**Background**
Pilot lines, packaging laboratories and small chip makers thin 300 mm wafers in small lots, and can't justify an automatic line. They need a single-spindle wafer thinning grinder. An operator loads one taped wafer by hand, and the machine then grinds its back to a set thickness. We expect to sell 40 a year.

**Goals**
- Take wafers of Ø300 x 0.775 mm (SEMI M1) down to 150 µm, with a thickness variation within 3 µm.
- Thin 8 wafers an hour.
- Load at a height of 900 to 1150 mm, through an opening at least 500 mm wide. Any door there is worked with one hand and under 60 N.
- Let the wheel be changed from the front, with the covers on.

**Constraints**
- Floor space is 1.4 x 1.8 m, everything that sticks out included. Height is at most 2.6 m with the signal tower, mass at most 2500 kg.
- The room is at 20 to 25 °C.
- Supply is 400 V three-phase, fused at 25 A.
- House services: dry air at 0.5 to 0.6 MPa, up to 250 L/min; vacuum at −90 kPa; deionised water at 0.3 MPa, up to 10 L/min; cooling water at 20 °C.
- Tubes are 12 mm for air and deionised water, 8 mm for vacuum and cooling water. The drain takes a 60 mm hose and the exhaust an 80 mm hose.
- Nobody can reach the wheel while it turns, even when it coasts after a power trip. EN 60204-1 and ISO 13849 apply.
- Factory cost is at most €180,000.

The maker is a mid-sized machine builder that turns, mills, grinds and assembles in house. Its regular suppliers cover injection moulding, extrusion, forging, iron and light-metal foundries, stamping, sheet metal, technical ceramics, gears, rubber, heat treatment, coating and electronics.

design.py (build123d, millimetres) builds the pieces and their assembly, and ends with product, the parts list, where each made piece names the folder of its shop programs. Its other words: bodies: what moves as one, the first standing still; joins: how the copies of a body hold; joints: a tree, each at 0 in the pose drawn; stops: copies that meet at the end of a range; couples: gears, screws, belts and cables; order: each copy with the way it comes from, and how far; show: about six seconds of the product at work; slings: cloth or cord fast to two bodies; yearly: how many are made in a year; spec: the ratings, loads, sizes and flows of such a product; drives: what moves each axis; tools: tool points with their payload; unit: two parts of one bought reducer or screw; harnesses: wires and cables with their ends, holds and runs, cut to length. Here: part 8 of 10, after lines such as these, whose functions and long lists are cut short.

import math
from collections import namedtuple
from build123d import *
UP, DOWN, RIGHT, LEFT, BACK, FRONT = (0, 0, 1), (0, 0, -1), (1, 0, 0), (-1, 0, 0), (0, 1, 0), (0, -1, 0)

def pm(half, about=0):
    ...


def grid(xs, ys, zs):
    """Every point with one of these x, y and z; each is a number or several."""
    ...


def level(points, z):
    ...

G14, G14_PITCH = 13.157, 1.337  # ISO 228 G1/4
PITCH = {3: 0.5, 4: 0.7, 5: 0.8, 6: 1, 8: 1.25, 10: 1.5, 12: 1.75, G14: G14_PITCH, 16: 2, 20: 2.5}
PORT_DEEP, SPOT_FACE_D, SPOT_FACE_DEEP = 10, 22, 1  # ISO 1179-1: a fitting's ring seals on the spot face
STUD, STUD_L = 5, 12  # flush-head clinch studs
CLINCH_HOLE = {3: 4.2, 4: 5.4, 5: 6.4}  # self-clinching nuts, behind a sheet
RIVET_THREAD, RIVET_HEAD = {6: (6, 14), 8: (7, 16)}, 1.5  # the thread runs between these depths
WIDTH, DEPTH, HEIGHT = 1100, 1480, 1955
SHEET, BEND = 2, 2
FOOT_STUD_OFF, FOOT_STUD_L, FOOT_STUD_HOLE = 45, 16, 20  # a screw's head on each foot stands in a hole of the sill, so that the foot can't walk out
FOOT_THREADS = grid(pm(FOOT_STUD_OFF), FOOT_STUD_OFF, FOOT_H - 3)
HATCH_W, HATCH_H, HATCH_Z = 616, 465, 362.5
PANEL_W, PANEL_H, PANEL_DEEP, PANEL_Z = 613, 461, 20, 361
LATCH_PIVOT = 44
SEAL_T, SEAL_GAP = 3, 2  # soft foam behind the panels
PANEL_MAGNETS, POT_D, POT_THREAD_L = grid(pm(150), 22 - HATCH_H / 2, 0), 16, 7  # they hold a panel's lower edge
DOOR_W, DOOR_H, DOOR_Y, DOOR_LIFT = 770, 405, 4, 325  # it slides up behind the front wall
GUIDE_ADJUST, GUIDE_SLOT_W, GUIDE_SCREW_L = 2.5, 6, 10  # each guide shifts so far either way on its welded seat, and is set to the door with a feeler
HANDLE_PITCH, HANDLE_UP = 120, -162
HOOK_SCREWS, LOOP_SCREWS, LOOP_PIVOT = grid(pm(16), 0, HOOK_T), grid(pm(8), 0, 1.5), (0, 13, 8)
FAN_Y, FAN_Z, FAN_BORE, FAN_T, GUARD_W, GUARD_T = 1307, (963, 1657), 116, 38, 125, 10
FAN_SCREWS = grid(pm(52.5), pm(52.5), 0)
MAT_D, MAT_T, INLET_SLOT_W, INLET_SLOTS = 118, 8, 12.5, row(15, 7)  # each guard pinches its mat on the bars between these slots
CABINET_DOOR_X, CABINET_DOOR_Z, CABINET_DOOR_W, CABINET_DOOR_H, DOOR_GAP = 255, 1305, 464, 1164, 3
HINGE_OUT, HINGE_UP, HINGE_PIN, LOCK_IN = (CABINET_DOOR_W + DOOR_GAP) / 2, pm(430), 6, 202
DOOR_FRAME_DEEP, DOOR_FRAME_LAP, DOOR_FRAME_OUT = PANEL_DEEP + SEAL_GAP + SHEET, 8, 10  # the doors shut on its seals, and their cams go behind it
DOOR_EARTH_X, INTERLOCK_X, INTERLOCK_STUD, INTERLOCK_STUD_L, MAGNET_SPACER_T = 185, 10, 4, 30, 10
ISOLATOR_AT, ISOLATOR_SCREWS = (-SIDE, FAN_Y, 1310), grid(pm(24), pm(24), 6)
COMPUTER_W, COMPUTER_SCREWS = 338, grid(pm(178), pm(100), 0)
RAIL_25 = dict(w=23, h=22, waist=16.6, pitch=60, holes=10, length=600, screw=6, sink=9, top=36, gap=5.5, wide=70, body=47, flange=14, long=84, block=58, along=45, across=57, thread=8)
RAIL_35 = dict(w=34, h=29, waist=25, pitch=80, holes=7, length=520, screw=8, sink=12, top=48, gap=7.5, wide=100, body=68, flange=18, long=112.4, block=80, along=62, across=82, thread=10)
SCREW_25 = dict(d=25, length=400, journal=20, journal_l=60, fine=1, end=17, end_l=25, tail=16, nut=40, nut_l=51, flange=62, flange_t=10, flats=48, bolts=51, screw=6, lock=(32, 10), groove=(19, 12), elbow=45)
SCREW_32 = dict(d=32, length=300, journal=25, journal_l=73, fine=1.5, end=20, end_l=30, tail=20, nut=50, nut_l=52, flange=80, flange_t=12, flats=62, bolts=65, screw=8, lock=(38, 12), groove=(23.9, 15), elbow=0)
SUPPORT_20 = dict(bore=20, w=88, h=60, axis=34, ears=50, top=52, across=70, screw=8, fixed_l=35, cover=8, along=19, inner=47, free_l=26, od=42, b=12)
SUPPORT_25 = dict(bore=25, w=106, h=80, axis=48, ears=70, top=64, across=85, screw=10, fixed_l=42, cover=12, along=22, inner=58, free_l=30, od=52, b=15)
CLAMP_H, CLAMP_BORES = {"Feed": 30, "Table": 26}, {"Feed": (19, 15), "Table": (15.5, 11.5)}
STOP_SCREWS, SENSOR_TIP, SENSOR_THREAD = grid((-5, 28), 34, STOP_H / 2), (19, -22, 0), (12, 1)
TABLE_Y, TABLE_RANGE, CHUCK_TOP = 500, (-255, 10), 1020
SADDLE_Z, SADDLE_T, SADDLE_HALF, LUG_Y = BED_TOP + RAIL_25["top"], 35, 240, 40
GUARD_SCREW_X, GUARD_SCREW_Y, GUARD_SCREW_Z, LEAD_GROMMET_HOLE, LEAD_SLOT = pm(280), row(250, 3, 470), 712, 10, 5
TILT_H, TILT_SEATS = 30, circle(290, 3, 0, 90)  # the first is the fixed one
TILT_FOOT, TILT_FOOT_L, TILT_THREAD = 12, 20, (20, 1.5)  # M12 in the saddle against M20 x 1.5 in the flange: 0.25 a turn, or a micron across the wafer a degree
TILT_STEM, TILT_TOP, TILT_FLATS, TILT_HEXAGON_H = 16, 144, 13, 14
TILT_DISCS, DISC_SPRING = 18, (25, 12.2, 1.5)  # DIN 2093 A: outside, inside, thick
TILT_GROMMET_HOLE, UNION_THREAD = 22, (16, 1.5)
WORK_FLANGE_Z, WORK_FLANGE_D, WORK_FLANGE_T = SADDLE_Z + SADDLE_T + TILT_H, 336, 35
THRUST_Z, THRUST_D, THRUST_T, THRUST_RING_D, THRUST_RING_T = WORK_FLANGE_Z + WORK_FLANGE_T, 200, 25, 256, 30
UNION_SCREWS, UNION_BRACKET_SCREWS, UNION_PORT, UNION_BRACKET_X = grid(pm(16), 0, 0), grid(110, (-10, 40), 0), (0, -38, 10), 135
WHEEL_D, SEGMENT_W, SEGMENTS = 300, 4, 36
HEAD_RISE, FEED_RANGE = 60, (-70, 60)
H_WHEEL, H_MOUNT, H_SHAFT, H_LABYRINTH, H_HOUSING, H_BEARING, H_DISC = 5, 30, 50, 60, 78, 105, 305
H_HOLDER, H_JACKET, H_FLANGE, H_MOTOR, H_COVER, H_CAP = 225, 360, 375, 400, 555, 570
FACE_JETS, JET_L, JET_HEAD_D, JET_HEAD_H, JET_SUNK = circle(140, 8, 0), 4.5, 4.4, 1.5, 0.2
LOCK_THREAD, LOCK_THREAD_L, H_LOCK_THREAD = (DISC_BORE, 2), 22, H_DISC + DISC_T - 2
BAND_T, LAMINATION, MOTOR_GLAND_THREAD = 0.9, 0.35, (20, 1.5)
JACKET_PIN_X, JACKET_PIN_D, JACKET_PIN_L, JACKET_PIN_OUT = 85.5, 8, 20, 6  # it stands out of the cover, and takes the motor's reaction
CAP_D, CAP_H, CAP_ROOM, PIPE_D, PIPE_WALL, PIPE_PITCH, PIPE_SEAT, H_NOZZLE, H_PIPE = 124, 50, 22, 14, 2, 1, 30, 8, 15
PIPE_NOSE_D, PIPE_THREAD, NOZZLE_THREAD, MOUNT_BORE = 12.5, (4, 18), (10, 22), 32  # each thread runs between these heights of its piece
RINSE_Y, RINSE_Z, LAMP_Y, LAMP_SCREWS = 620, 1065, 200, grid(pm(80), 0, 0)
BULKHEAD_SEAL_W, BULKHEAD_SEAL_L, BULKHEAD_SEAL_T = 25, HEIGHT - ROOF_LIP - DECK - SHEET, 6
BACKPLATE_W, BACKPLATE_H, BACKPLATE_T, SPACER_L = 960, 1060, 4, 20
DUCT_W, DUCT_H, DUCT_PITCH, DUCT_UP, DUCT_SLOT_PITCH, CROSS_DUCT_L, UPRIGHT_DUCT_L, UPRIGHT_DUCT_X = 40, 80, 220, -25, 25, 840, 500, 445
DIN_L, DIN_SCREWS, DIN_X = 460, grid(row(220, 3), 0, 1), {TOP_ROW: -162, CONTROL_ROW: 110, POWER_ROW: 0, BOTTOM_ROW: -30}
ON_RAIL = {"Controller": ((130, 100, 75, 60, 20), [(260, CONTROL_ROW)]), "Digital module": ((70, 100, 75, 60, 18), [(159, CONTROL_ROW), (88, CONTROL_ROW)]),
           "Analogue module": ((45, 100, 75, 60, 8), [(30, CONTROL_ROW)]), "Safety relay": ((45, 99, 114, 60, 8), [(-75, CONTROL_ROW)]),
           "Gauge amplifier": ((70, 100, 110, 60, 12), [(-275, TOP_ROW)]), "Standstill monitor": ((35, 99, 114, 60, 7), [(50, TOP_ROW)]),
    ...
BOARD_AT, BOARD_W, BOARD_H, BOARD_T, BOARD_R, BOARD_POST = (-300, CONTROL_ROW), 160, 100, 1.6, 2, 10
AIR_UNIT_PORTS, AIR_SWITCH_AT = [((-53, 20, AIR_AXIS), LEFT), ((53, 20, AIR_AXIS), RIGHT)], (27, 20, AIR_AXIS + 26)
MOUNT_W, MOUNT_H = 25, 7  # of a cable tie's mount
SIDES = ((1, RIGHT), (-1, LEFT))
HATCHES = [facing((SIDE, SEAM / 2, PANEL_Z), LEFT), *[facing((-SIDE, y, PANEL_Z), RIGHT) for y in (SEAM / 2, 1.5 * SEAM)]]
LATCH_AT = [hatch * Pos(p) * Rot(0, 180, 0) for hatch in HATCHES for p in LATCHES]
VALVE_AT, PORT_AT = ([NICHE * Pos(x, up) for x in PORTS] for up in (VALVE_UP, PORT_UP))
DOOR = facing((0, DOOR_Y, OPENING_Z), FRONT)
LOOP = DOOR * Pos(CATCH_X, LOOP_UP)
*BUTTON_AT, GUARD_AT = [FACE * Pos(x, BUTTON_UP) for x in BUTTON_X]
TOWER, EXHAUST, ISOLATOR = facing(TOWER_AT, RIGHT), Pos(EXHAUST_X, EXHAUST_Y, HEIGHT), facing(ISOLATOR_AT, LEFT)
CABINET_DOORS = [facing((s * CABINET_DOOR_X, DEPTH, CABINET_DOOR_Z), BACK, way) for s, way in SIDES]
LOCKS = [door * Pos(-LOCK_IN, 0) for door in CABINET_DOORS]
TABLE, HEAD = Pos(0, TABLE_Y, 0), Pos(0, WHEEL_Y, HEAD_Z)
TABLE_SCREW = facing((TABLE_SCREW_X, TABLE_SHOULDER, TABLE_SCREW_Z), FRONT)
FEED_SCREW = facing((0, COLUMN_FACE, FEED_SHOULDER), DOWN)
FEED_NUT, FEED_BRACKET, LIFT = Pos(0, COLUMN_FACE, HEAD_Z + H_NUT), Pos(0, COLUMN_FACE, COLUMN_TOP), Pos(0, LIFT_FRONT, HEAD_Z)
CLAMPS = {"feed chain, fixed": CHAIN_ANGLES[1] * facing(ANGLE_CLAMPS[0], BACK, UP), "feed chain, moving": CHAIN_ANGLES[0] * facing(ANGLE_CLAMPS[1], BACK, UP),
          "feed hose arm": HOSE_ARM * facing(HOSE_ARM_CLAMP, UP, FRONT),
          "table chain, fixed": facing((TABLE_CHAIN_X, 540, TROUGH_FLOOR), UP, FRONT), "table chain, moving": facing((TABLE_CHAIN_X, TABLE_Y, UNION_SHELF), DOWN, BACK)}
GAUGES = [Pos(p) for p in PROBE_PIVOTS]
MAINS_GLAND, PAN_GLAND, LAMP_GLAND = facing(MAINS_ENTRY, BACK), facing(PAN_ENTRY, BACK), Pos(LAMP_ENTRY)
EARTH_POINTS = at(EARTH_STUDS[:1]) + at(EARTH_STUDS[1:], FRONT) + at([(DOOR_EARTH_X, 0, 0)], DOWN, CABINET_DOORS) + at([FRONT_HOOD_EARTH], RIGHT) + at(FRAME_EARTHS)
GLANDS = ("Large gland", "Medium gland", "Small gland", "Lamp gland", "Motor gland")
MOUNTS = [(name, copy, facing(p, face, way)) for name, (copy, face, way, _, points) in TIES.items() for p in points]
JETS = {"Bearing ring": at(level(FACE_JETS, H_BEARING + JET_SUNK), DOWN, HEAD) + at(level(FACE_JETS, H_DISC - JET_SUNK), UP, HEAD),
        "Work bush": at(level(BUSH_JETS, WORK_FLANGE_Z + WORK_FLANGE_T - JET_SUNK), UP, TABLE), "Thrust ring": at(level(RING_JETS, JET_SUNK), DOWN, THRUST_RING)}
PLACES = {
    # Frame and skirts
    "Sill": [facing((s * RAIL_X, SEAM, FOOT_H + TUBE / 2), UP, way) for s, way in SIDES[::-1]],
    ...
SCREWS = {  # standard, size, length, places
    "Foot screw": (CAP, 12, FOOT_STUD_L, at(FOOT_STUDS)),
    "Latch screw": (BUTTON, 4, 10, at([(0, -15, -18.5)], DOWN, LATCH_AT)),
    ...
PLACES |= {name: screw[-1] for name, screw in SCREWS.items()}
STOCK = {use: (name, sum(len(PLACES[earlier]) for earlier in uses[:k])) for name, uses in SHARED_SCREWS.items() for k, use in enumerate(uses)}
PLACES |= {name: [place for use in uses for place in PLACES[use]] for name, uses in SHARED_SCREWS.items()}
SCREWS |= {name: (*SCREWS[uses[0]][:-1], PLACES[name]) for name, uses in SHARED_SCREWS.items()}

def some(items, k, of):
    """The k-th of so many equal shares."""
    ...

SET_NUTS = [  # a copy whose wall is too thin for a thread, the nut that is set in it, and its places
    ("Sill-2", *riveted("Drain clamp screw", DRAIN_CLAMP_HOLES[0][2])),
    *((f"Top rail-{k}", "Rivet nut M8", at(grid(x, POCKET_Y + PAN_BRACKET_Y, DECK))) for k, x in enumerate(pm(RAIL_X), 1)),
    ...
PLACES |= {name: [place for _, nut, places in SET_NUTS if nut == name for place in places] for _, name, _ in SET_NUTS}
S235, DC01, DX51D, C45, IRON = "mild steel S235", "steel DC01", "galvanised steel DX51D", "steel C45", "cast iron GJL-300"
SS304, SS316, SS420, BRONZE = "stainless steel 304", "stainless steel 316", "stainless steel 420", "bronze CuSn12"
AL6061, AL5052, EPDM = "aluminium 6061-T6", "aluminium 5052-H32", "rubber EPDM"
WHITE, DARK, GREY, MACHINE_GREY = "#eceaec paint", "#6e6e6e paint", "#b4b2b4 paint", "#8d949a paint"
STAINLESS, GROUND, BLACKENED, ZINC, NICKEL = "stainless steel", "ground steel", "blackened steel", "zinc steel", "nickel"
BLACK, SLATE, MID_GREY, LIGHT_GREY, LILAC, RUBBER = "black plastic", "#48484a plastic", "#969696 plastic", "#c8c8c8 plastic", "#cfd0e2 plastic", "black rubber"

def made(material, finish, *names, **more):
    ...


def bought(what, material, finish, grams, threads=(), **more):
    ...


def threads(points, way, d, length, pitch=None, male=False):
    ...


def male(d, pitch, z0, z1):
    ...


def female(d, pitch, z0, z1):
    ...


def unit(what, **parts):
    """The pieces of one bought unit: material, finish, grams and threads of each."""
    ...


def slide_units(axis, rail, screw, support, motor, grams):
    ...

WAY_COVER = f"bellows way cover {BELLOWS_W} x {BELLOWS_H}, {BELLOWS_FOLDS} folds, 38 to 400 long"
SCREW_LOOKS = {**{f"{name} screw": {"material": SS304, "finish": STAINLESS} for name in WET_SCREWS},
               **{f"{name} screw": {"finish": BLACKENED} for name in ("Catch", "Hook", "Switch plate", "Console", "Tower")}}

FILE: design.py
PIECES = {
    **made(S235, WHITE, "Sill", "Top rail", "Post", "Front rail", "Cross rail", "Cross beam", "Bearer", "Bed pad", "Pocket floor", "Door post", "Window seat", "Guide seat"),
    **made(DC01, WHITE, "Front skirt", "Rear skirt", "Knee liner", "Panel stop", "Service panel", "Side panel", "Rear cover", "Niche liner", "Front hood", "Rear hood",
           "Front roof", "Rear roof", "Feed cover", "Pocket", "Window frame", "Cabinet door", "Door frame", "Post foot"),
    **made(AL5052, WHITE, "Loading door", "Door pane seat", "Door pane frame"),
    **made(AL6061, WHITE, "Tongue bracket"),
    **made(DC01, GREY, "Utility plate"),
    **made(DC01, DARK, "Console box"),
    **made(S235, DARK, "Console lug"),
    **made(AL5052, DARK, "Console face"),
    **made(DX51D, ZINC, "Cabinet floor", "Bulkhead", "Backplate", "Service plate", "Union bracket"),
    **made("PC", "#b3d9ec translucent plastic", "Side pane", "Door pane"),
    **made("PC", "clear", "Sight pane"),
    **made(EPDM, RUBBER, "Spindle wiper"),
    **made("foam", RUBBER, "Panel seal", "Door seal", "Window gasket", "Door pane gasket", "Bellows gasket"),
    **made("UHMW-PE", "white plastic", "Door guide"),
    **made(IRON, MACHINE_GREY, "Bed", "Column", "Saddle", "Lift plate", "Spindle holder"),
    **made(C45, BLACKENED, "Nut housing", "Table motor bracket", "Feed motor bracket", "Stop block"),
    **made(C45, GROUND, "Rotor hub"),
    **made(S235, ZINC, "Chain angle", "Hose arm", "Chuck motor plate"),
    **made(AL6061, "aluminium", "Switch plate", "Reader bracket", "Stator can", "Wheel ring", "Chuck manifold", "Drain clamp"),
    **made(SS420, GROUND, "Wheel shaft", threads=male(*LOCK_THREAD, H_LOCK_THREAD - H_SHAFT, H_LOCK_THREAD + LOCK_THREAD_L - H_SHAFT)),
    **made(SS420, GROUND, "Bearing ring", "Thrust disc", "Work shaft", "Thrust spacer", "Tilt post", "Wheel mount", "Chuck base"),

    **made(SS420, STAINLESS, "Tilt screw", threads=male(TILT_FOOT, PITCH[TILT_FOOT], -TILT_FOOT_L, 4) + male(*TILT_THREAD, TILT_H + 4, TILT_H + WORK_FLANGE_T)),
    **made(SS304, STAINLESS, "Work housing", threads=threads(TILT_SEATS[1:], UP, TILT_THREAD[0], WORK_FLANGE_T, TILT_THREAD[1])),
    **made(BRONZE, "bronze", "Work bush", "Thrust ring"),
    **made(SS304, STAINLESS, "Spindle housing", "Labyrinth cap", "Water jacket", "Spindle cover", "Rotor band", "Door hook", "Table cover", "Cover collar", "Bellows seat",
           "Pan", "Pan front", "Pan back", "Right coaming", "Left coaming", "Dam", "Drip gutter", "Gutter lip", "Pan sleeve", "Pan bracket",
           "Chamber roof", "Right chamber side", "Left chamber side", "Mouth collar", "Chamber lug", "Duct collar", "Wiper ring", "Gauge post", "Gauge shelf"),
    **made(SS316, STAINLESS, "Water cap", "Rinse pipe", "Probe finger"),
    **made(SS316, STAINLESS, "Water pipe", threads=male(PIPE_D, PIPE_PITCH, *PIPE_THREAD)),
    **made(SS316, STAINLESS, "Wheel nozzle", threads=female(PIPE_D, PIPE_PITCH, *NOZZLE_THREAD)),
    **made("ceramic Al2O3", "#6b5f55 ceramic", "Porous plate"),
    **made("ceramic Al2O3", "#ece6d8 ceramic", "Chuck frame"),
    **made("electrical steel M270-35A", "steel", "Stator core"),
    **made("copper winding", "copper", "Stator winding"),
    **made("PVC", "#8c8c8c plastic", "Exhaust stub", "Mist duct"),
    **made("PVC", "#b0aeab plastic", "Drain pipe", "Drain stub"),
    **made("FR4", "green plastic", "Interface board"),
    **made(DC01, WHITE, "Middle tray", "Side tray"),
    **made(S235, WHITE, "Lifting boss"),
    **made(DX51D, ZINC, "Screw guard", "Buffer guard", "Front guard", "Bed cover"),
    **made(SS316, STAINLESS, "Rinse boss"),
    **made("foam", RUBBER, "Sight gasket"),
    # Bought for the cabinet
    "Levelling foot": bought("levelling wedge 140 x 125 x 70, 2500 kg", "cast iron", WHITE, 6000, threads(FOOT_THREADS, DOWN, 12, FOOT_STUD_L + 2)),
    **unit("flush lever latch 50 x 110, push to open", Latch_housing=("zinc die casting", SLATE, 120, threads([(0, -15, -16)], UP, 4, 10)), Latch_lever=("zinc die casting", SLATE, 70)),
    "Latch bracket": bought("mounting bracket for flush lever latch", S235, ZINC, 25),
    "Panel magnet": bought("deep pot magnet 16 x 20 with M4 thread, 95 N", "magnet NdFeB", ZINC, 30, female(4, PITCH[4], 0, POT_THREAD_L)),
    **unit("panel ball valve with push-in ends for 8 mm tube, 10 bar", Valve_body=(SS316, STAINLESS, 230, male(20, 1.5, -SHEET, 9)), Valve_stem=(SS316, STAINLESS, 40), Valve_handle=("PA6", SLATE, 14)),
    "Valve nut": bought("panel nut M20 x 1.5", SS304, BLACKENED, 5, female(20, 1.5, 0, 3)),
    "Cooling port": bought("bulkhead push-in union M16 x 1 for 8 mm tube", SS316, STAINLESS, 32, male(16, 1, -SHEET, 13)),
    "Cooling port nut": bought("panel nut M16 x 1", SS304, STAINLESS, 10, female(16, 1, 0, 6)),
    "Vacuum port": bought("bulkhead push-in union M14 x 1 for 8 mm tube", "brass", NICKEL, 22, male(14, 1, -SHEET, 9)),
    "Vacuum port nut": bought("panel nut M14 x 1", "brass", "black paint", 5, female(14, 1, 0, 6)),
    "Air port": bought("reducing bulkhead push-in union M22 x 1, 12 to 8 mm tube", "brass", NICKEL, 80, male(22, 1, -SHEET, 15)),
    "Air port nut": bought("bulkhead nut M22 x 1", "brass", "black paint", 25, female(22, 1, 0, 6)),
    "Water inlet": bought("flanged bulkhead coupling, 12 to 8 mm water tube", "PVDF", "#aaa8aa plastic", 110),
    "Panel nut": bought("panel nut M22 x 1", "brass", NICKEL, 6, female(22, 1, 0, 3)),
    "Console stud": {"bought": f"STUD M{STUD}x{STUD_L}"},
    "Console nut": {"bought": f"ISO4032 M{STUD}"},
    **unit("USB A panel socket 22 mm", Usb_socket=("PA6", BLACK, 10, male(22, 1, -18, 0)), Usb_shell=("brass", NICKEL, 2)),
    **unit("light tower 60 mm, 3 segments and buzzer, rigid wall bracket, LED 24 V 5 W", Tower_bracket=("PC", LILAC, 110), Tower_pole=("PC", LILAC, 220), Tower_cap=("PC", LILAC, 60),
           Green_lens=("PC", "#b5ee62 plastic", 45), Yellow_lens=("PC", "#f6ee54 plastic", 45), Red_lens=("PC", "#f9585a plastic", 45)),
    "Fan guard": bought("fan guard 125 x 125 with filter seat", "ABS", "#a2a2a2 plastic", 35),
    "Filter mat": bought(f"fan filter mat G3, {MAT_D} x {MAT_T}", "felt", "grey felt", 3),
    "Bulkhead seal": bought(f"self-adhesive closed-cell foam tape {BULKHEAD_SEAL_W} x {BULKHEAD_SEAL_T}", "foam", RUBBER, 22),
    **unit("axial fan 120 x 120 x 38 with brushless motor, 24 V 7 W, 180 m3/h", Fan_frame=("PBT-GF30", BLACK, 180, threads(FAN_SCREWS + level(FAN_SCREWS, FAN_T - 5), UP, 4, 5)), Fan_rotor=("PBT-GF30", MID_GREY, 124)),
    "Door handle": bought("bow handle, oval 20 x 10, centres 120", "aluminium", "#9a9a9a paint", 85, threads(grid(pm(HANDLE_PITCH / 2), 0, 0), UP, 5, 12)),
    **unit("hinged wire loop 40 x 27 on its plate", Loop_plate=(SS304, STAINLESS, 14), Door_loop=(SS304, STAINLESS, 12)),
    "Door switch": bought("safety door switch with guard lock 1300 N, locked by its spring, freed by 24 V 8 W, 2 NC that watch the lock", "PA6-GF30", "red plastic", 500),
    "Switch tongue": bought("straight actuator for safety door switch", SS304, STAINLESS, 22),
    **unit("15 inch touch panel computer, 24 V 40 W", Touch_computer=("aluminium", "#a9a9a9 paint", 4725, threads(COMPUTER_SCREWS, UP, 4, 7)), Touch_screen=("glass", "#020202 plastic", 275)),
    **unit("lit panel push button 22 mm, momentary, 24 V 2 A", Button_body=(SS304, STAINLESS, 29, male(22, 1, -30, 0)), Red_button=("PC", "#e41c20 plastic", 5), Green_button=("PC", "#7fdc96 plastic", 5)),
    "Stop guard": bought("protective collar for emergency stop button", "PA6", "#e6df72 plastic", 40),
    **unit("emergency stop button 22 mm, 40 mm head, twist release", Stop_body=("PA6", BLACK, 14, male(22, 1, -20, 0)), Stop_head=("PA6", "#d8141c plastic", 14)),
    "Stop contacts": bought("contact block 2 NC for emergency stop button", "PA6", MID_GREY, 28, female(22, 1, -20, -14)),
    "Grommet": bought("rubber grommet 40 mm, for 2 mm sheet", EPDM, RUBBER, 6),
    **unit("surface hinge 56 x 60", Hinge_fixed_leaf=("zinc die casting", "black paint", 58), Hinge_door_leaf=("zinc die casting", "black paint", 42)),
    **unit("quarter-turn cam lock 22 mm, slotted insert", Lock_housing=("zinc die casting", "chrome", 45, male(22, 1, -21.9, 0)),
           Lock_plug=("zinc die casting", "chrome", 18, female(6, 1, -DOOR_FRAME_DEEP - 2.8, 10 - DOOR_FRAME_DEEP))),
    "Lock cam": bought("ramped cam 47 long for quarter-turn lock", S235, ZINC, 19),
    "Interlock switch": bought("coded magnetic safety switch, 2 reed contacts, 24 V", "PBT-GF30", "red plastic", 30),
    "Interlock magnet": bought("coded magnet 36 x 26 x 13 in its case, with spacer", "PBT-GF30", "red plastic", 25),
    "Interlock stud": {"bought": f"STUD M{INTERLOCK_STUD}x{INTERLOCK_STUD_L}"},
    "Interlock nut": {"bought": f"ISO4032 M{INTERLOCK_STUD}"},
    "Guide screw": bought(f"button head screw with collar ISO 7380-2 M5 x {GUIDE_SCREW_L}", SS304, STAINLESS, 2.8, male(5, 0.8, -GUIDE_SCREW_L, 0)),
    "Isolator body": bought("switch disconnector 3-pole 40 A 400 V with earth terminal, front mounting", "PA6-GF30 V0", BLACK, 144, threads(level(ISOLATOR_SCREWS, -SHEET), DOWN, 4, 12)),
    **unit("padlockable rotary handle 64 x 64 with detent", Isolator_plate=("ABS", "yellow plastic", 20), Isolator_knob=("PA6", "red plastic", 16)),
    # Bought for the axes
    **slide_units("Table", RAIL_25, SCREW_25, SUPPORT_20, "AC servo motor 60 mm, 400 W, 1.27 N m, 3000 rpm", (1920, 590, 1750, 368, 1100, 130, 700, 70, 38, 1.3, 94, 1131, 169)),
    **slide_units("Feed", RAIL_35, SCREW_32, SUPPORT_25, "AC servo motor 130 mm, 1500 W, 7.16 N m, 2000 rpm, with 24 V spring brake", (3280, 1560, 2280, 619, 1994, 227, 1272, 134, 58, 1.9, 345, 7330, 690)),
    **unit("frameless torque motor 140 x 40, 400 V 580 W, 9.2 N m, peak 27 N m, 600 rpm", Chuck_stator=("electrical steel M270-35A", "black paint", 1750), Chuck_rotor=(C45, NICKEL, 1300)),
    "Column dowel": {"bought": "ISO2338 12x50"},
    "Jacket pin": {"bought": f"ISO2338 {JACKET_PIN_D}x{JACKET_PIN_L}"},
    "Buffer": bought("rubber buffer 25 x 20 with M6 stud", "rubber NR", RUBBER, 20, male(6, 1, -18, 0)),
    "Limit sensor": bought("inductive sensor M12, 24 V PNP NC, 4 mm", "brass", NICKEL, 37, male(*SENSOR_THREAD, 0, 21)),
    "Lead grommet": bought(f"slit rubber grommet {LEAD_GROMMET_HOLE} mm, for 2 mm sheet", EPDM, RUBBER, 1),
    "Table chain": bought("drag chain 25 x 57 inside, R 75, travel 280", "PA6-GF30", BLACK, 460),
    "Feed chain": bought("drag chain 25 x 57 inside, R 75, travel 140", "PA6-GF30", BLACK, 510),
    "Chain end": bought("steel end bracket of drag chain 25, foot outward", DX51D, ZINC, 27),
    **{f"{axis} line clamp": bought("rubber-lined twin clamp for bundles of %g and %g mm" % bores, "PP", BLACK, 24) for axis, bores in CLAMP_BORES.items()},
    "Grease block": bought("anchor block with grease nipple DIN 71412 and port for 4 mm tube", "aluminium", "aluminium", 36),
    "Grease distributor": bought("progressive grease distributor, five outlets of 0.1 cm3, for 4 mm tube", S235, ZINC, 190),
    **{name: bought(WAY_COVER, "rubber coated fabric", RUBBER, 400, flexible=True) for name in ("Front bellows", "Rear bellows")},
    "Bellows flange": bought(WAY_COVER, SS304, STAINLESS, 840),
    "Tilt spring": bought(f"stack of {TILT_DISCS} disc springs DIN 2093 A 25 x 12.2 x 1.5 in series, free length 36.9, 2700 N at {TILT_H}", "spring steel", BLACKENED, 79),
    "Tilt grommet": bought(f"rubber grommet {TILT_GROMMET_HOLE} mm, for 2 mm sheet and a {TILT_STEM} mm rod", EPDM, RUBBER, 2.5),
    **unit("rotary union for vacuum and water, M16 x 1.5, 1500 rpm", Union_body=(SS304, STAINLESS, 420, threads(UNION_SCREWS, UP, 5, 10)), Union_rotor=(SS304, STAINLESS, 80, male(*UNION_THREAD, 0, 12))),
    "Chuck seal": {"bought": "ORING 20x2.5", "material": EPDM},
    "Jacket seal": {"bought": "ORING 175x3", "material": EPDM},
    "Wafer": bought("silicon wafer 300 mm", "silicon", "#5c6270 chrome", 128, prop=True),
    **unit("sealed linear scale 220 mm, 0.1 um, 5 V", Scale=("aluminium", "aluminium", 190), Scale_reader=("aluminium", "black paint", 81, threads(grid(0, pm(20), 18), DOWN, 4, 12))),
    "Thrust jet": bought("screw-in orifice M3 with slotted head and 0.2 mm sapphire jet", "brass", "brass", 0.3, male(3, 0.5, -JET_L, -JET_HEAD_H)),
    "Spindle lock nut": bought("precision lock nut M70 x 2 with locking screws", C45, BLACKENED, 390, female(*LOCK_THREAD, 0, 18)),
    "Rotor magnet": bought("arc magnet N38UH, R 42 x 4 x 110, 75 degrees", "magnet NdFeB", NICKEL, 190),
    "Encoder ring": bought("magnetic encoder ring 64 x 40 x 10", SS420, STAINLESS, 150),
    "Encoder head": bought("magnetic encoder read head, 5 V", "aluminium", "black paint", 15),
    "Motor gland": bought("brass cable gland M20 x 1.5", "brass", NICKEL, 45, male(*MOTOR_GLAND_THREAD, -10, 0)),
    "Wheel segment": bought(f"set of {SEGMENTS} vitrified diamond segments 21 x 4 x 7, 600 mesh", "ceramic", "#59544c ceramic", 1.5 * SEGMENTS),
    **{name: bought("push-in fitting G1/4 for 8 mm tube", SS316, STAINLESS, 20, male(G14, G14_PITCH, -8, 0)) for name in ("Spindle fitting", "Manifold fitting")},
    # Bought for the chamber
    "Chamber lamp": bought("LED machine lamp 280 long, 24 V 10 W, IP67", "PC", "white plastic", 536, threads(LAMP_SCREWS, DOWN, 5, 10)),
    "Chamber washer": bought("large washer ISO 7093 for M6", SS304, STAINLESS, 2.8),
    "Drain coupling": bought("rubber pipe coupling 60 mm", EPDM, RUBBER, 85),
    "Hose clip": bought("worm-drive hose clip 60 to 80", SS304, STAINLESS, 24),
    "Drain elbow": bought("solvent-weld bend 90 degrees for 60 mm pipe", "PVC", MID_GREY, 210),
    "Drain saddle": bought("solvent-weld saddle fitting for 60 mm pipe, with push-in socket for 10 mm tube", "PVC", MID_GREY, 12),
    "Post boot": bought("reducing rubber boot 60 to 44", EPDM, RUBBER, 40),
    "Boot clip": bought("worm-drive hose clip 40 to 60", SS304, STAINLESS, 20),
    "Probe nut": {"bought": "ISO4032 M3", "material": SS304, "finish": STAINLESS},
    **unit("in-process gauge head with air lift actuator, 0.1 um, IP67", Gauge_case=(SS304, STAINLESS, 620), Gauge_rocker=(SS304, STAINLESS, 50, threads([(-30, 0, 0)], RIGHT, 6, 12))),
    "Probe tip": bought("diamond contact tip M3 x 28", SS304, STAINLESS, 1.4, male(3, 0.5, 3, 28)),
    # Bought electrics and services
    "Backplate spacer": bought("hexagon standoff M6 x 20", S235, ZINC, 9, female(6, 1, 0, SPACER_L)),
    **{f"{name} duct": bought(f"slotted wiring duct {DUCT_W} x {DUCT_H}, {length} long", "PVC", MID_GREY, 0.4 * length) for name, length in (("Cross", CROSS_DUCT_L), ("Upright", UPRIGHT_DUCT_L))},
    **{f"{name} duct lid": bought(f"wiring duct lid 40, {length} long", "PVC", MID_GREY, 0.1 * length) for name, length in (("Cross", CROSS_DUCT_L), ("Upright", UPRIGHT_DUCT_L))},
    "Din rail": bought(f"top-hat rail TH35 x 7.5, {DIN_L} long", DX51D, ZINC, 160),
    "Inverter": bought("frequency inverter 7.5 kW, 400 V 17 A, fan-cooled, with mains filter and safe torque off", "PC-ABS V0", SLATE, 3600),
    "Braking resistor": bought("braking resistor 75 ohm 500 W with thermostat", "aluminium", "aluminium", 850),
    "Feed drive": bought("servo drive 1500 W, 400 V, with safe torque off", "PC-ABS V0", SLATE, 2300),
    "Chuck drive": bought("servo drive 750 W, 400 V, with safe torque off", "PC-ABS V0", SLATE, 1600),
    "Table drive": bought("servo drive 400 W, 400 V, with safe torque off", "PC-ABS V0", SLATE, 1000),
    "Controller": bought("PLC processor with motion control, 24 V 12 W", "PC-ABS V0", SLATE, 520),
    "Digital module": bought("PLC module 16 inputs 16 outputs, 24 V", "PC-ABS V0", SLATE, 310),
    "Analogue module": bought("PLC module 4 analogue inputs, 24 V", "PC-ABS V0", SLATE, 220),
    "Gauge amplifier": bought("two-channel gauge amplifier, 24 V 6 W", "PC-ABS V0", LIGHT_GREY, 380),
    "Safety relay": bought("safety relay, two channels, delayed contacts, 24 V", "PA6-GF30 V0", "yellow plastic", 200),
    "Standstill monitor": bought("sensorless safety standstill monitor PL e, for motors to 690 V, two guided contacts, 24 V", "PA6-GF30 V0", "yellow plastic", 260),
    "Power supply": bought("rail power supply 400 V to 24 V 10 A", "aluminium", "aluminium", 780),
    "Contactor": bought("contactor 3-pole 32 A 400 V with mirror contact, coil 24 V", "PA6-GF30 V0", LIGHT_GREY, 254),
    "Main breaker": bought("circuit breaker 3-pole C25 400 V", "PA6-GF30 V0", LIGHT_GREY, 204),
    "Branch breaker": bought("circuit breaker 3-pole C10 400 V", "PA6-GF30 V0", LIGHT_GREY, 204),
    "Control breaker": bought("circuit breaker 1-pole C4 24 V", "PA6-GF30 V0", LIGHT_GREY, 68),
    "Terminal row": bought("twelve rail terminals 2.5 mm2, 24 A, with plug-in bridges", "PA6-GF30 V0", MID_GREY, 90),
    "Earth terminal row": bought("eight rail earth terminals 6 mm2", "PA6-GF30 V0", "#7db82f plastic", 160),
    "Board post": bought("hexagon standoff M3 x 10, male to female", "brass", NICKEL, 2, male(3, 0.5, -6, 0) + female(3, 0.5, BOARD_POST - 7, BOARD_POST)),
    "Large gland": bought("cable gland M25 x 1.5, insert for 13 to 17 mm", "PA6", MID_GREY, 18, male(25, 1.5, -10, 0)),
    "Medium gland": bought("cable gland M25 x 1.5, insert for 9 to 13 mm", "PA6", MID_GREY, 19, male(25, 1.5, -10, 0)),
    "Small gland": bought("cable gland M25 x 1.5, insert for 6 to 10 mm", "PA6", MID_GREY, 20, male(25, 1.5, -10, 0)),
    "Gland nut": bought("gland nut M25 x 1.5", "PA6", MID_GREY, 4, female(25, 1.5, 0, 6)),
    "Lamp gland": bought("cable gland M12 x 1.5", "PA6", MID_GREY, 5, male(12, 1.5, -10, 0)),
    "Lamp gland nut": bought("gland nut M12 x 1.5", "PA6", MID_GREY, 1, female(12, 1.5, 0, 5)),
    "Earth stud": {"bought": f"STUD M{STUD}x{STUD_L}"},
    "Frame stud": bought(f"flanged earthing weld stud M{STUD} x {STUD_L - SHEET}", S235, "copper", 3.3, male(STUD, PITCH[STUD], SHEET, STUD_L)),
    "Earth washer": bought(f"serrated lock washer DIN 6798 A for M{STUD}", "spring steel", ZINC, 0.3),
    "Earth nut": {"bought": f"ISO4032 M{STUD}"},
    "Tie mount": bought(f"self-adhesive cable tie mount {MOUNT_W} x {MOUNT_W}", "PA6", "white plastic", 2),
    "Air tank": bought("air reservoir 3 litres, 10 bar, with check valve", SS304, STAINLESS, 2100),
    "Air unit": bought("filter regulator with gauge and mist separator 0.01 um, 10 bar", "aluminium", LIGHT_GREY, 780, threads([AIR_SWITCH_AT], DOWN, G14, PORT_DEEP)),
    "Water separator": bought("self-draining vacuum water separator 2 litres, with 3/2 solenoid valve 24 V 4 W, drain check valve and float switch", "PC", "clear", 1000),
    "Vacuum valve": bought("solenoid valve 24 V 4 W on its base, 6 mm bore, normally open, for vacuum", SS304, STAINLESS, 330),
    "Air valves": bought("two 3/2 and one 2/2 solenoid valves 24 V 4 W on a common base, for air", "aluminium", "aluminium", 560),
    "Release check valve": bought("push-in check valve G1/4 for 8 mm tube, opening toward the thread", SS316, STAINLESS, 30, male(G14, G14_PITCH, -8, 0)),
    "Water valves": bought("three solenoid valves 24 V 4 W on a common base, 6 mm bore, each with a needle throttle, for water", "PPS", SLATE, 520),
    "Pressure switch": bought("pressure switch G1/4, -1 to 10 bar, 24 V PNP", SS316, STAINLESS, 60, male(G14, G14_PITCH, -8, 0)),
    "Flow switch": bought("water flow switch 1 to 16 L/min, 24 V PNP", "PPSU", LIGHT_GREY, 90),
    "Sub air regulator": bought("pressure regulator 0.5 to 7 bar with push-in ports, set to 2.5 bar", "aluminium", LIGHT_GREY, 160),
    "Leak sensor": bought("optical leak sensor on an adhesive foot, 24 V PNP", "PVC", MID_GREY, 25),
    "Service grommet": bought("rubber grommet 40 mm, for 4 mm sheet", EPDM, RUBBER, 7),
    "Manifold plug": bought("screw plug G1/4 with seal", SS316, STAINLESS, 13, male(G14, G14_PITCH, -8, 0)),
    "Work elbow": bought("push-in elbow G1/4 for 8 mm tube, swivelling", "brass", NICKEL, 32, male(G14, G14_PITCH, -8, 0)),
    "Rinse elbow": bought("push-in elbow G1/4 for 8 mm water tube, swivelling", SS316, STAINLESS, 30, male(G14, G14_PITCH, -8, 0)),
    # Fasteners
    **{f"Clinch nut M{size}": {"bought": f"CLINCH M{size}"} for size in CLINCH_HOLE},
    "Stainless clinch nut M4": {"bought": "CLINCH M4", "material": SS420, "finish": STAINLESS},
    **{f"Rivet nut M{size}": bought(f"blind rivet nut M{size}, countersunk, steel", S235, ZINC, grams, female(size, PITCH[size], -length, -neck))
       for (size, (neck, length)), grams in zip(RIVET_THREAD.items(), (3.7, 5.3))},
    **{name: {"bought": f"{standard} M{size}x{length}", **SCREW_LOOKS.get(name, {})} for name, (standard, size, length, _) in SCREWS.items() if name not in STOCK},
}


# ================================================================ Bodies, joins and joints
def copies_of(name):
    stock, before = STOCK.get(name, (name, 0))
    return [f"{stock}-{before + k + 1}" for k in range(len(PLACES[name]))]


def copies(*names):
    """Names of copies; a piece's name stands for all of its copies."""
    return [copy for name in names for copy in (copies_of(name) if name in PLACES else [name])]


def share(name, k, of):
    return some(copies(name), k, of)


def place_of(copy):
    name, _, k = copy.rpartition("-")
    return PLACES[name][int(k) - 1]


def jets_in(name):
    return [copy for copy in copies("Thrust jet") if place_of(copy) in JETS[name]]


def nuts_in(*names):
    return [f"{nut}-{PLACES[nut].index(place) + 1}" for copy, nut, places in SET_NUTS if copy in copies(*names) for place in places]


def mounts_on(*names):
    return [f"Tie mount-{k}" for k, (_, copy, _) in enumerate(MOUNTS, 1) if copy in copies(*names)]


def mounts_of(*rows):
    return [f"Tie mount-{k}" for k, (name, _, _) in enumerate(MOUNTS, 1) if name in rows]


def sitting_at(places, *names):
    return [copy for copy in copies(*names) if any((place_of(copy).position - place.position).length < 5 for place in places)]


def clamp_parts(name):
    """A twin clamp and its screw."""
    k = list(CLAMPS).index(name)
    return copies("Feed line clamp", "Table line clamp")[k], copies("Line clamp screw")[k]


def point(place, local=(0, 0, 0)):
    return [round(v, 3) for v in (place * Pos(local)).position]


def direction(place, local=UP):
    return [round(v, 5) for v in (place * Pos(local)).position - place.position]


def join(kind, onto, *names):
    return [[copy, onto, kind] for copy in copies(*names)]


def pair(kind, these, those):
    return [[a, b, kind] for a, b in zip(copies(these), copies(those))]


def joint(name, kind, on, place, axis, span=None, origin=(0, 0, 0), moves=None, **more):
    return {"name": name, "type": kind, "on": on, "moves": moves or name, "at": point(place, origin), "axis": direction(place, axis), **({"range": list(span)} if span else {}), **more}


def numbers(name):
    return range(1, len(PLACES[name]) + 1)


PANELS, BUTTON_CAPS, PROBES = copies("Service panel", "Side panel"), copies("Red button", "Green button"), ("rim probe", "wafer probe")
MOVING_BELLOWS_ENDS = [copy for part in ("seat", "gasket", "flange", "screw") for k in (2, 3) for copy in share(f"Bellows {part}", k, 4)]
EARTH_SCREW_WASHERS = copies("Earth washer")[len(EARTH_POINTS):]
TABLE_GREASING, FEED_GREASING = ([copy for name in ("Grease distributor", "Distributor screw") for copy in share(name, k, 2)] for k in (1, 2))
LATCH_OPEN, LOOP_SWING = 60, 40
PROBE_DROP, PROBE_LIFT = 0.5, 8  # the tips rest on rim and wafer, and can sink 1.2 further: more than a wafer is thick

BODIES = {
    "frame": ["Bed-1"],
    "table": copies("Saddle", "Table carriage", "Saddle screw", "Table ball nut", "Table nut screw", "Tilt post", "Tilt bolt", "Tilt screw", "Tilt spring", "Tilt grommet", "Work housing", "Work bush",
                    "Thrust spacer", "Thrust ring", *jets_in("Work bush"), *jets_in("Thrust ring"), "Thrust ring screw", "Gallery plug", "Housing plug", "Work elbow",
                    "Table cover", "Cover collar", "Table cover screw", *MOVING_BELLOWS_ENDS, *TABLE_GREASING, *clamp_parts("table chain, moving"),
                    "Chuck motor plate", "Motor plate screw", "Stator can", "Chuck stator", "Encoder head-2", *share("Encoder screw", 2, 2), "Union bracket", "Union bracket screw", "Union body", "Union screw",
                    *share("Chain end", 1, 2), *share("Chain end screw", 1, 2), *nuts_in("Union bracket"), *mounts_on("Saddle", "Chuck motor plate")),
    "chuck": copies("Work shaft", "Chuck base", "Chuck base screw", "Chuck seal", "Chuck frame", "Chuck screw", "Porous plate", "Wafer", "Chuck rotor", "Rotor screw", "Encoder ring-2", "Union rotor"),
    "head": copies("Lift plate", "Feed carriage", "Lift plate screw", "Nut housing", "Nut housing screw", "Feed ball nut", "Feed nut screw", "Scale reader", "Reader screw", "Reader bracket",
                   "Reader bracket screw", "Chain angle-1", *share("Chain angle screw", 1, 2), "Spindle holder", "Holder bolt", "Spindle housing", "Spindle bolt", "Bearing ring", *jets_in("Bearing ring"),
                   "Labyrinth cap", "Labyrinth screw", "Water jacket", "Jacket seal", "Stator core", "Stator winding", "Spindle cover", "Jacket pin", "Spindle cover screw", "Motor gland", "Encoder head-1",
                   *share("Encoder screw", 1, 2), "Earth screw-1", EARTH_SCREW_WASHERS[0], "Water cap", "Water cap screw", "Water pipe", "Wheel nozzle", "Spindle fitting",
                   *share("Chain end", 2, 2), *share("Chain end screw", 2, 2), "Hose arm", "Hose arm screw", *mounts_on("Chain angle-1", "Lift plate"),
                   *clamp_parts("feed chain, moving"), *clamp_parts("feed hose arm"), *FEED_GREASING, "Grease block-2", *share("Grease block screw", 2, 2)),
    "wheel": copies("Wheel shaft", "Thrust disc", "Spindle lock nut", "Rotor hub", "Rotor magnet", "Rotor band", "Encoder ring-1", "Wheel mount", "Mount screw", "Balance screw", "Wheel ring", "Wheel screw", "Wheel segment"),
    **{f"{axis.lower()} screw": copies(*(f"{axis} {part}" for part in ("ball screw", "fixed bearing", "free bearing", "lock nut", "circlip", "coupling", "motor shaft"))) for axis in ("Table", "Feed")},
    **{probe: [f"Gauge rocker-{k}", f"Probe finger-{k}", f"Probe tip-{k}", f"Probe nut-{k}"] for k, probe in enumerate(PROBES, 1)},
    "loading door": copies("Loading door", "Door pane seat", "Door pane gasket", "Door pane", "Door pane frame", "Door pane screw", "Door handle", "Handle screw",
                           "Loop plate", "Catch screw", *nuts_in("Loading door"), "Tongue bracket", "Switch tongue", "Tongue screw"),
    "door loop": ["Door loop-1"],
    **{f"panel {k}": [panel, *(copy for name in ("Latch housing", "Latch bracket", "Latch screw") for copy in share(name, k, 3))] for k, panel in enumerate(PANELS, 1)},
    **{f"latch {k}": [f"Latch lever-{k}"] for k in numbers("Latch lever")},
    **{f"cabinet door {k}": [f"Cabinet door-{k}", *share("Hinge door leaf", k, 2), *share("Hinge screw", k, 4), f"Lock housing-{k}", f"Panel nut-{k}",
                             f"Interlock magnet-{k}", *share("Interlock stud", k, 4), *share("Interlock nut", k, 4), *nuts_in(f"Cabinet door-{k}"),
                             *(f"Earth {part}-{k + 4}" for part in ("stud", "washer", "nut"))] for k in (1, 2)},
    **{f"lock {k}": [f"Lock plug-{k}", f"Lock cam-{k}", *share("Cam screw", k, 2)] for k in (1, 2)},
    **{f"valve {k}": [f"Valve stem-{k}", f"Valve handle-{k}"] for k in numbers("Valve handle")},
    **{f"fan {k}": [f"Fan rotor-{k}"] for k in (1, 2)},
    **{f"button {k}": [cap] for k, cap in enumerate(BUTTON_CAPS, 1)},
    "emergency stop": ["Stop head-1"],
    "isolator": ["Isolator knob-1"],
}

JOINS = [  # welds: MAG on the frame, plug and spot welds on skirts and hoods, TIG on stainless and aluminium, stud welds for the frame's earths
    *(entry for k in (1, 2) for entry in [
        *join("weld", f"Sill-{k}", "Cross beam", *share("Post", k, 2), "Front skirt", "Rear skirt"),
        *join("weld", f"Top rail-{k}", "Front rail", "Cross rail", *share("Post", k, 2), "Front skirt", "Rear skirt"),
        *join("weld", f"Bearer-{k}", "Cross beam", *share("Bed pad", k, 2), "Middle tray", f"Side tray-{k}"),
        *join("weld", f"Sill-{k}", f"Side tray-{k}"),
        *join("weld", f"Cross beam-{k}", "Middle tray", "Side tray"),
        *([f"Sill-{k}", f"Levelling foot-{n}", "rests"] for n in (k, k + 2))]),
    *join("weld", "Front skirt-1", "Knee liner"),
    *([sensor, drip, "glue"] for sensor, drip in zip(copies("Leak sensor"), ("Side tray-1", "Middle tray-1", "Side tray-2"))),
    *join("weld", "Rear skirt-1", "Niche liner"),
    *(entry for tube in ("Sill", "Top rail") for entry in join("weld", f"{tube}-2", "Panel stop-1") + join("weld", f"{tube}-1", "Panel stop-2", "Panel stop-3")),
    *pair("glue", "Panel seal", "Panel stop"),
    *join("weld", "Front hood-1", "Front roof", *share("Pocket", 1, 2), "Window seat", "Guide seat"),
    *join("press", "Front hood-1", "Console stud", "Earth stud-7"),
    *join("weld", "Rear hood-1", "Rear roof", *share("Pocket", 2, 2), "Door post", "Door frame"),
    *join("weld", "Door frame-1", "Door post", "Post foot"), *join("press", "Door frame-1", *share("Interlock stud", 2, 2)), *join("glue", "Door frame-1", "Door seal"),
    *pair("weld", "Pocket", "Pocket floor"),
    *join("weld", "Front roof-1", *copies("Lifting boss")[::2]), *join("weld", "Rear roof-1", *copies("Lifting boss")[1::2]),
    *join("weld", "Loading door-1", "Tongue bracket", "Door pane seat"),
    *join("glue", "Front hood-1", "Window gasket"), *pair("glue", "Side pane", "Window gasket"),  # glazing foam, adhesive on both faces
    *join("glue", "Door pane gasket-1", "Loading door", "Door pane"),
    *join("glue", "Touch computer-1", "Touch screen"),
    *join("press", "Usb socket-1", "Usb shell"),
    *join("press", "Tower bracket-1", "Tower pole"), *join("glue", "Green lens-1", "Tower pole", "Yellow lens"), *join("glue", "Red lens-1", "Yellow lens", "Tower cap"),
    *pair("press", "Valve handle", "Valve stem"),
    *join("weld", "Console box-1", "Console lug"),
    *join("press", "Bed-1", "Column dowel"),
    *(entry for axis in ("Table", "Feed") for entry in [
        *join("clamp", f"{axis} coupling-1", f"{axis} ball screw", f"{axis} motor shaft"), *join("press", f"{axis} ball screw-1", f"{axis} free bearing"),
        *join("snap", f"{axis} ball screw-1", f"{axis} circlip")]),
    *join("glue", "Work housing-1", "Work bush"),  # the compound also seals its air grooves; the jets are blown through while it cures
    *join("glue", "Stator can-1", "Chuck stator"), *join("glue", "Work shaft-1", "Encoder ring-2"),
    *join("glue", "Chuck frame-1", "Porous plate"),
    *join("rests", "Porous plate-1", "Wafer"),  # the vacuum holds it down
    *join("weld", "Table cover-1", "Cover collar", "Bellows seat-2", "Bellows seat-3"), *join("weld", "Pan front-1", "Bellows seat-1"), *join("weld", "Dam-1", "Bellows seat-4"),  # tight all along
    *pair("glue", "Bellows gasket", "Bellows flange"),
    *join("glue", "Front bellows-1", *share("Bellows flange", 1, 2)),
    *join("glue", "Rear bellows-1", *share("Bellows flange", 2, 2)),
    *join("press", "Spindle housing-1", "Bearing ring"),
    *join("press", "Water jacket-1", "Stator core"),
    *join("press", "Spindle cover-1", "Jacket pin"),
    *join("glue", "Stator core-1", "Stator winding"),  # wedged in its slots and dipped in varnish
    *join("press", "Wheel shaft-1", "Rotor hub"),
    *join("glue", "Wheel shaft-1", "Encoder ring-1"),
    *join("glue", "Rotor hub-1", "Rotor magnet"),
    *join("glue", "Rotor band-1", "Rotor magnet"),
    *join("weld", "Water cap-1", "Water pipe"),
    *join("glue", "Wheel ring-1", "Wheel segment"),
    # Every seam of pan, well and gutter is welded tight over its whole length
    *join("weld", "Pan-1", "Pan front", "Pan back", "Right coaming", "Left coaming", "Dam", "Pan sleeve", "Pan bracket"),
    *join("weld", "Dam-1", "Right coaming", "Left coaming"), *join("weld", "Right coaming-1", "Left coaming"), *join("weld", "Drip gutter-1", "Pan front", "Gutter lip"),
    *join("weld", "Chamber roof-1", "Right chamber side", "Left chamber side", "Mouth collar", "Duct collar"),
    *join("weld", "Right chamber side-1", *share("Chamber lug", 1, 2)), *join("weld", "Left chamber side-1", *share("Chamber lug", 2, 2)),
    *join("weld", "Left chamber side-1", "Rinse pipe", "Rinse boss"),
    *join("glue", "Right chamber side-1", "Sight gasket-1"), *join("glue", "Left chamber side-1", "Sight gasket-2"),
    *join("glue", "Exhaust stub-1", "Mist duct"),
    *join("press", "Drain coupling-1", "Pan sleeve-2", "Drain pipe"),
    *join("clamp", "Drain coupling-1", "Hose clip-1", "Hose clip-2"),
    *join("glue", "Drain elbow-1", "Drain pipe", "Drain stub"), *join("glue", "Drain pipe-1", "Drain saddle"),
    *join("press", "Post boot-1", "Gauge post", "Pan sleeve-1"),
    *join("clamp", "Post boot-1", "Hose clip-3", "Boot clip"),
    *pair("snap", "Cross duct lid", "Cross duct"),
    *pair("snap", "Upright duct lid", "Upright duct"),
    *join("glue", "Bulkhead-1", "Bulkhead seal"),

    *([copy, f"Din rail-{list(DIN_X).index(up) + 1}", "snap"] for name, (_, points) in ON_RAIL.items() for copy, (_, up) in zip(copies(name), points)),
    *join("press", "Cabinet floor-1", "Earth stud-1"), *join("press", "Rear hood-1", *copies("Earth stud")[1:4]),
    *(entry for k in (1, 2) for entry in join("press", f"Cabinet door-{k}", f"Earth stud-{k + 4}", *share("Interlock stud", k, 4))),
    *pair("weld", "Frame stud", "Top rail"),
    *([nut, copy, "crimp" if nut.startswith("Rivet") else "press"] for copy in dict.fromkeys(copy for copy, _, _ in SET_NUTS) for nut in nuts_in(copy)),
    # Thread locker on what turns, shakes or seals, of low strength on the balance screws; the screws of wheel and chuck, which are changed, hold by their torque
    *join("glue", "Wheel mount-1", "Balance screw"), *join("glue", "Wheel shaft-1", "Mount screw"), *join("glue", "Work shaft-1", "Chuck base screw", "Rotor screw"),
    *join("glue", "Thrust ring-1", "Gallery plug", "Table cover screw"), *join("glue", "Work housing-1", "Housing plug"),
    *join("glue", "Tongue bracket-1", "Tongue screw"), *pair("glue", "Probe finger", "Gauge rocker"), *pair("glue", "Cam screw", "Lock plug"),
    *([mount, copy, "glue"] for mount, (_, copy, _) in zip(copies("Tie mount"), MOUNTS)),
]

JOINTS = [
    joint("table", "slide", "frame", TABLE, BACK, TABLE_RANGE, (0, 0, SADDLE_Z), after=dict.fromkeys(PROBES, PROBE_LIFT)),
    joint("table screw", "hinge", "frame", TABLE_SCREW, UP),
    joint("chuck", "hinge", "table", TABLE, UP, origin=(0, 0, THRUST_Z)),
    joint("feed", "slide", "frame", FEED_NUT, UP, FEED_RANGE, moves="head"),
    joint("feed screw", "hinge", "frame", FEED_SCREW, UP),
    joint("wheel", "hinge", "head", HEAD, UP, origin=(0, 0, H_HOLDER)),
    *(joint(probe, "hinge", "frame", gauge, BACK, (-PROBE_DROP, PROBE_LIFT)) for probe, gauge in zip(PROBES, GAUGES)),
    joint("loading door", "slide", "frame", DOOR, BACK, (0, DOOR_LIFT), after={"door loop": LOOP_SWING}, holds_by="hand"),  # lifted by hand, it is hung by its loop on the hook
    joint("door loop", "hinge", "loading door", LOOP, RIGHT, (0, 180), LOOP_PIVOT, holds_by=["Loop plate-1", "Door loop-1"]),
    *(joint(f"panel {k}", "slide", "frame", hatch, DOWN, (0, 150), comes_out=True, after={f"latch {n}": LATCH_OPEN for n in (2 * k - 1, 2 * k)}) for k, hatch in enumerate(HATCHES, 1)),
    # Latches, locks and valves keep their setting by the catch or seal inside them; buttons and isolator have their own springs
    *(joint(f"latch {k}", "hinge", f"panel {(k + 1) // 2}", latch, LEFT, (0, LATCH_OPEN), (0, LATCH_PIVOT, 0), holds_by=[f"Latch housing-{k}", f"Latch lever-{k}"])
      for k, latch in enumerate(LATCH_AT, 1)),
    *(joint(f"cabinet door {k}", "hinge", "frame", door, BACK, (0, 110), (HINGE_OUT, 0, HINGE_PIN), after={f"lock {k}": 90}) for k, door in enumerate(CABINET_DOORS, 1)),
    *(joint(f"lock {k}", "hinge", f"cabinet door {k}", lock, UP, (0, 90), holds_by=[f"Lock housing-{k}", f"Lock plug-{k}"]) for k, lock in enumerate(LOCKS, 1)),
    *(joint(f"valve {k}", "hinge", "frame", valve, DOWN, (0, 90), holds_by=[f"Valve body-{k}", f"Valve stem-{k}"]) for k, valve in enumerate(VALVE_AT, 1)),
    *(joint(f"fan {k}", "hinge", "frame", fan, UP) for k, fan in enumerate(PLACES["Fan rotor"], 1)),
    *(joint(f"button {k}", "slide", "frame", button, DOWN, (0, 2)) for k, button in enumerate(BUTTON_AT, 1)),
    joint("emergency stop", "slide", "frame", GUARD_AT, DOWN, (0, 5)),
    joint("isolator", "hinge", "frame", ISOLATOR, UP, (0, 90)),
]


# ================================================================ Order of assembly
def go(way, length):
    return [round(length * v, 2) for v in way]


def put(names, way=UP, travel=100, *then, **more):
    """One step, told from the piece's place outward: along way, then by any further moves."""
    route = {"path": [go(way, travel), *then]} if then else {"from": list(way), "travel": travel}
    return [{"put": copies(*([names] if isinstance(names, str) else names)), **({} if "in_place" in more else route), **more}]


def fit(*names, travel=None, back=False, then=()):
    """Each copy comes in along its own z axis, as a screw does; or from behind."""
    steps = []
    for name in names:
        ways = {}
        for copy in copies(*([name] if isinstance(name, str) else name)):
            ways.setdefault(tuple(direction(place_of(copy), DOWN if back else UP)), []).append(copy)
        for way, those in ways.items():
            screw = SCREWS.get(those[0].rpartition("-")[0])
            steps += put(those, way, travel or (screw[2] + 2 * screw[1] if screw else 40), *then)
    return steps


def group(name, *steps):
    return [{"group": name, "steps": [step for several in steps for step in several]}]


def with_nuts(name):
    return put(name) + fit(nuts_in(name))


def nutted(*names):
    """Each gets its nuts before it joins the rest."""
    return [step for name in names for step in group(name.lower(), with_nuts(name))]


def glands(*places):
    return fit(sitting_at(places, *GLANDS), sitting_at(places, "Gland nut", "Lamp gland nut"))


def on_side(name, s):
    return [copy for copy in copies(name) if s * place_of(copy).position.X > 0]


def hood_shell(k, hood, studs, *framing):
    return (with_nuts(hood) + fit(studs, back=True) + sum(framing, []) + put(copies("Lifting boss")[k - 1::2], DOWN)
            + fit(share("Pocket", k, 2), back=True) + put(share("Pocket floor", k, 2), DOWN))


def fixed_end(axis, way):
    return put([f"{axis} fixed support", f"{axis} fixed bearing"], way, 120) + put(f"{axis} lock nut", way, 60) + put(f"{axis} coupling", way, 60)


def end_stop(k, way):
    return group(f"stop {k}", put(f"Stop block-{k}"), fit(f"Buffer-{k}", f"Limit sensor-{k}")) + put(f"@stop {k}", way) + fit(share("Stop block screw", k, 4))


def line_clamp(name):
    """Its screw is left slack until the lines are drawn in."""
    return fit(*clamp_parts(name))


def way_cover(k, name):
    """A worn one is unscrewed with the chuck in place, pushed together and taken out through the loading door."""
    return group(name.lower(), put([name, *share("Bellows flange", k, 2)]), fit(share("Bellows gasket", k, 2), back=True)) + put(f"@{name.lower()}", UP, 200)


def cabinet_door(k, s):
    """Its cam goes behind the post first, then its hinged edge swings home. The fitter hangs it open and then puts the strap under its earth nut"""
    hinges = share("Hinge door leaf", k, 2) + share("Hinge fixed leaf", k, 2)
    jamb = CABINET_DOOR_X - CABINET_DOOR_W / 2 + DOOR_FRAME_LAP
    return (group(f"cabinet door {k}", with_nuts(f"Cabinet door-{k}"), fit(f"Earth stud-{k + 4}", share("Interlock stud", k, 4), back=True),
                  fit([f"Lock housing-{k}", f"Lock plug-{k}"], f"Panel nut-{k}"), fit(f"Lock cam-{k}", back=True),
                  fit(share("Cam screw", k, 2), hinges, share("Hinge screw", k, 4), f"Interlock magnet-{k}", share("Interlock nut", k, 4), f"Earth washer-{k + 4}", f"Earth nut-{k + 4}"))
            + put(f"@cabinet door {k}", (s, 0, 0), 30, go(BACK, 100), turn={"at": [s * jamb, DEPTH - DOOR_FRAME_DEEP, 0], "axis": [0, 0, s], "angle": 3.5})
            + fit(share("Hinge screw", k + 2, 4)))


def panel(k, hatch):
    """Its pawls go behind the stop first, then its lower edge swings home onto the magnets."""
    out, pawl = direction(hatch, DOWN), (0, HATCH_Z - PANEL_Z + HATCH_H / 2 - 15, PANEL_DEEP + SEAL_GAP + SHEET)
    return (group(f"panel {k}", put(PANELS[k - 1]), put(share("Latch housing", k, 3) + share("Latch lever", k, 3), out, 17, go(DOWN, 22), go(out, 40)),
                  fit(share("Latch bracket", k, 3), back=True), fit(share("Latch screw", k, 3)))
            + put(f"@panel {k}", DOWN, 12, go(out, 150), turn={"at": point(hatch, pawl), "axis": direction(hatch, RIGHT), "angle": 3.6}))


FRAME_STEPS = [
    *nutted("Niche liner", "Rear skirt"),
    *group("frame", put("Sill"), put("Cross beam", UP, 200), put("Bearer", UP, 200), put("Bed pad"), put("Post"), put("Top rail"), put(["Front rail", "Cross rail"]), put("Frame stud"),
           fit("Panel stop", back=True), put("@niche liner", LEFT), put(["Middle tray", "Side tray"], DOWN), put("Knee liner", DOWN, 600), put("Front skirt", FRONT, 800), put("@rear skirt", BACK, 800)),
    *put("Levelling foot"), *fit("Foot screw"), *put("@frame"), *fit(nuts_in("Top rail", "Cross rail")), *fit(nuts_in("Sill"), then=[go(LEFT, 90), go(UP, 600)]), *fit("Panel magnet"),
    *(step for s, way in SIDES for step in fit(on_side("Panel magnet screw", s), then=[go(UP, 50), go(way, 100)])),
    *fit(mounts_on("Top rail"), then=[go(UP, 100)]), *fit(mounts_on("Cross beam", "Post", "Cross rail-2"), mounts_of("under cross rail"), then=[go(FRONT, 100), go(UP, 500)]),
    *put("Leak sensor", UP, 600), *fit("Panel seal", sitting_at([MAINS_GLAND], "Large gland")), *put(sitting_at([MAINS_GLAND], "Gland nut"), FRONT, 150, go(UP, 300)),
    *put("Drain clamp", LEFT, 90, go(UP, 600)), *fit("Drain clamp screw", then=[go(LEFT, 90), go(UP, 600)]),
    *group("bed", put("Bed"), put(mounts_of("tunnel"), BACK), put([mount for mount in mounts_on("Bed") if mount not in mounts_of("tunnel")], UP, 400),
           fit("Grease block-1", share("Grease block screw", 1, 2))), *put("@bed", UP, 500),
    *(step for s, way in SIDES for step in fit(on_side("Bed bolt", s), then=[go(way, 100), go(UP, 500)])),
]
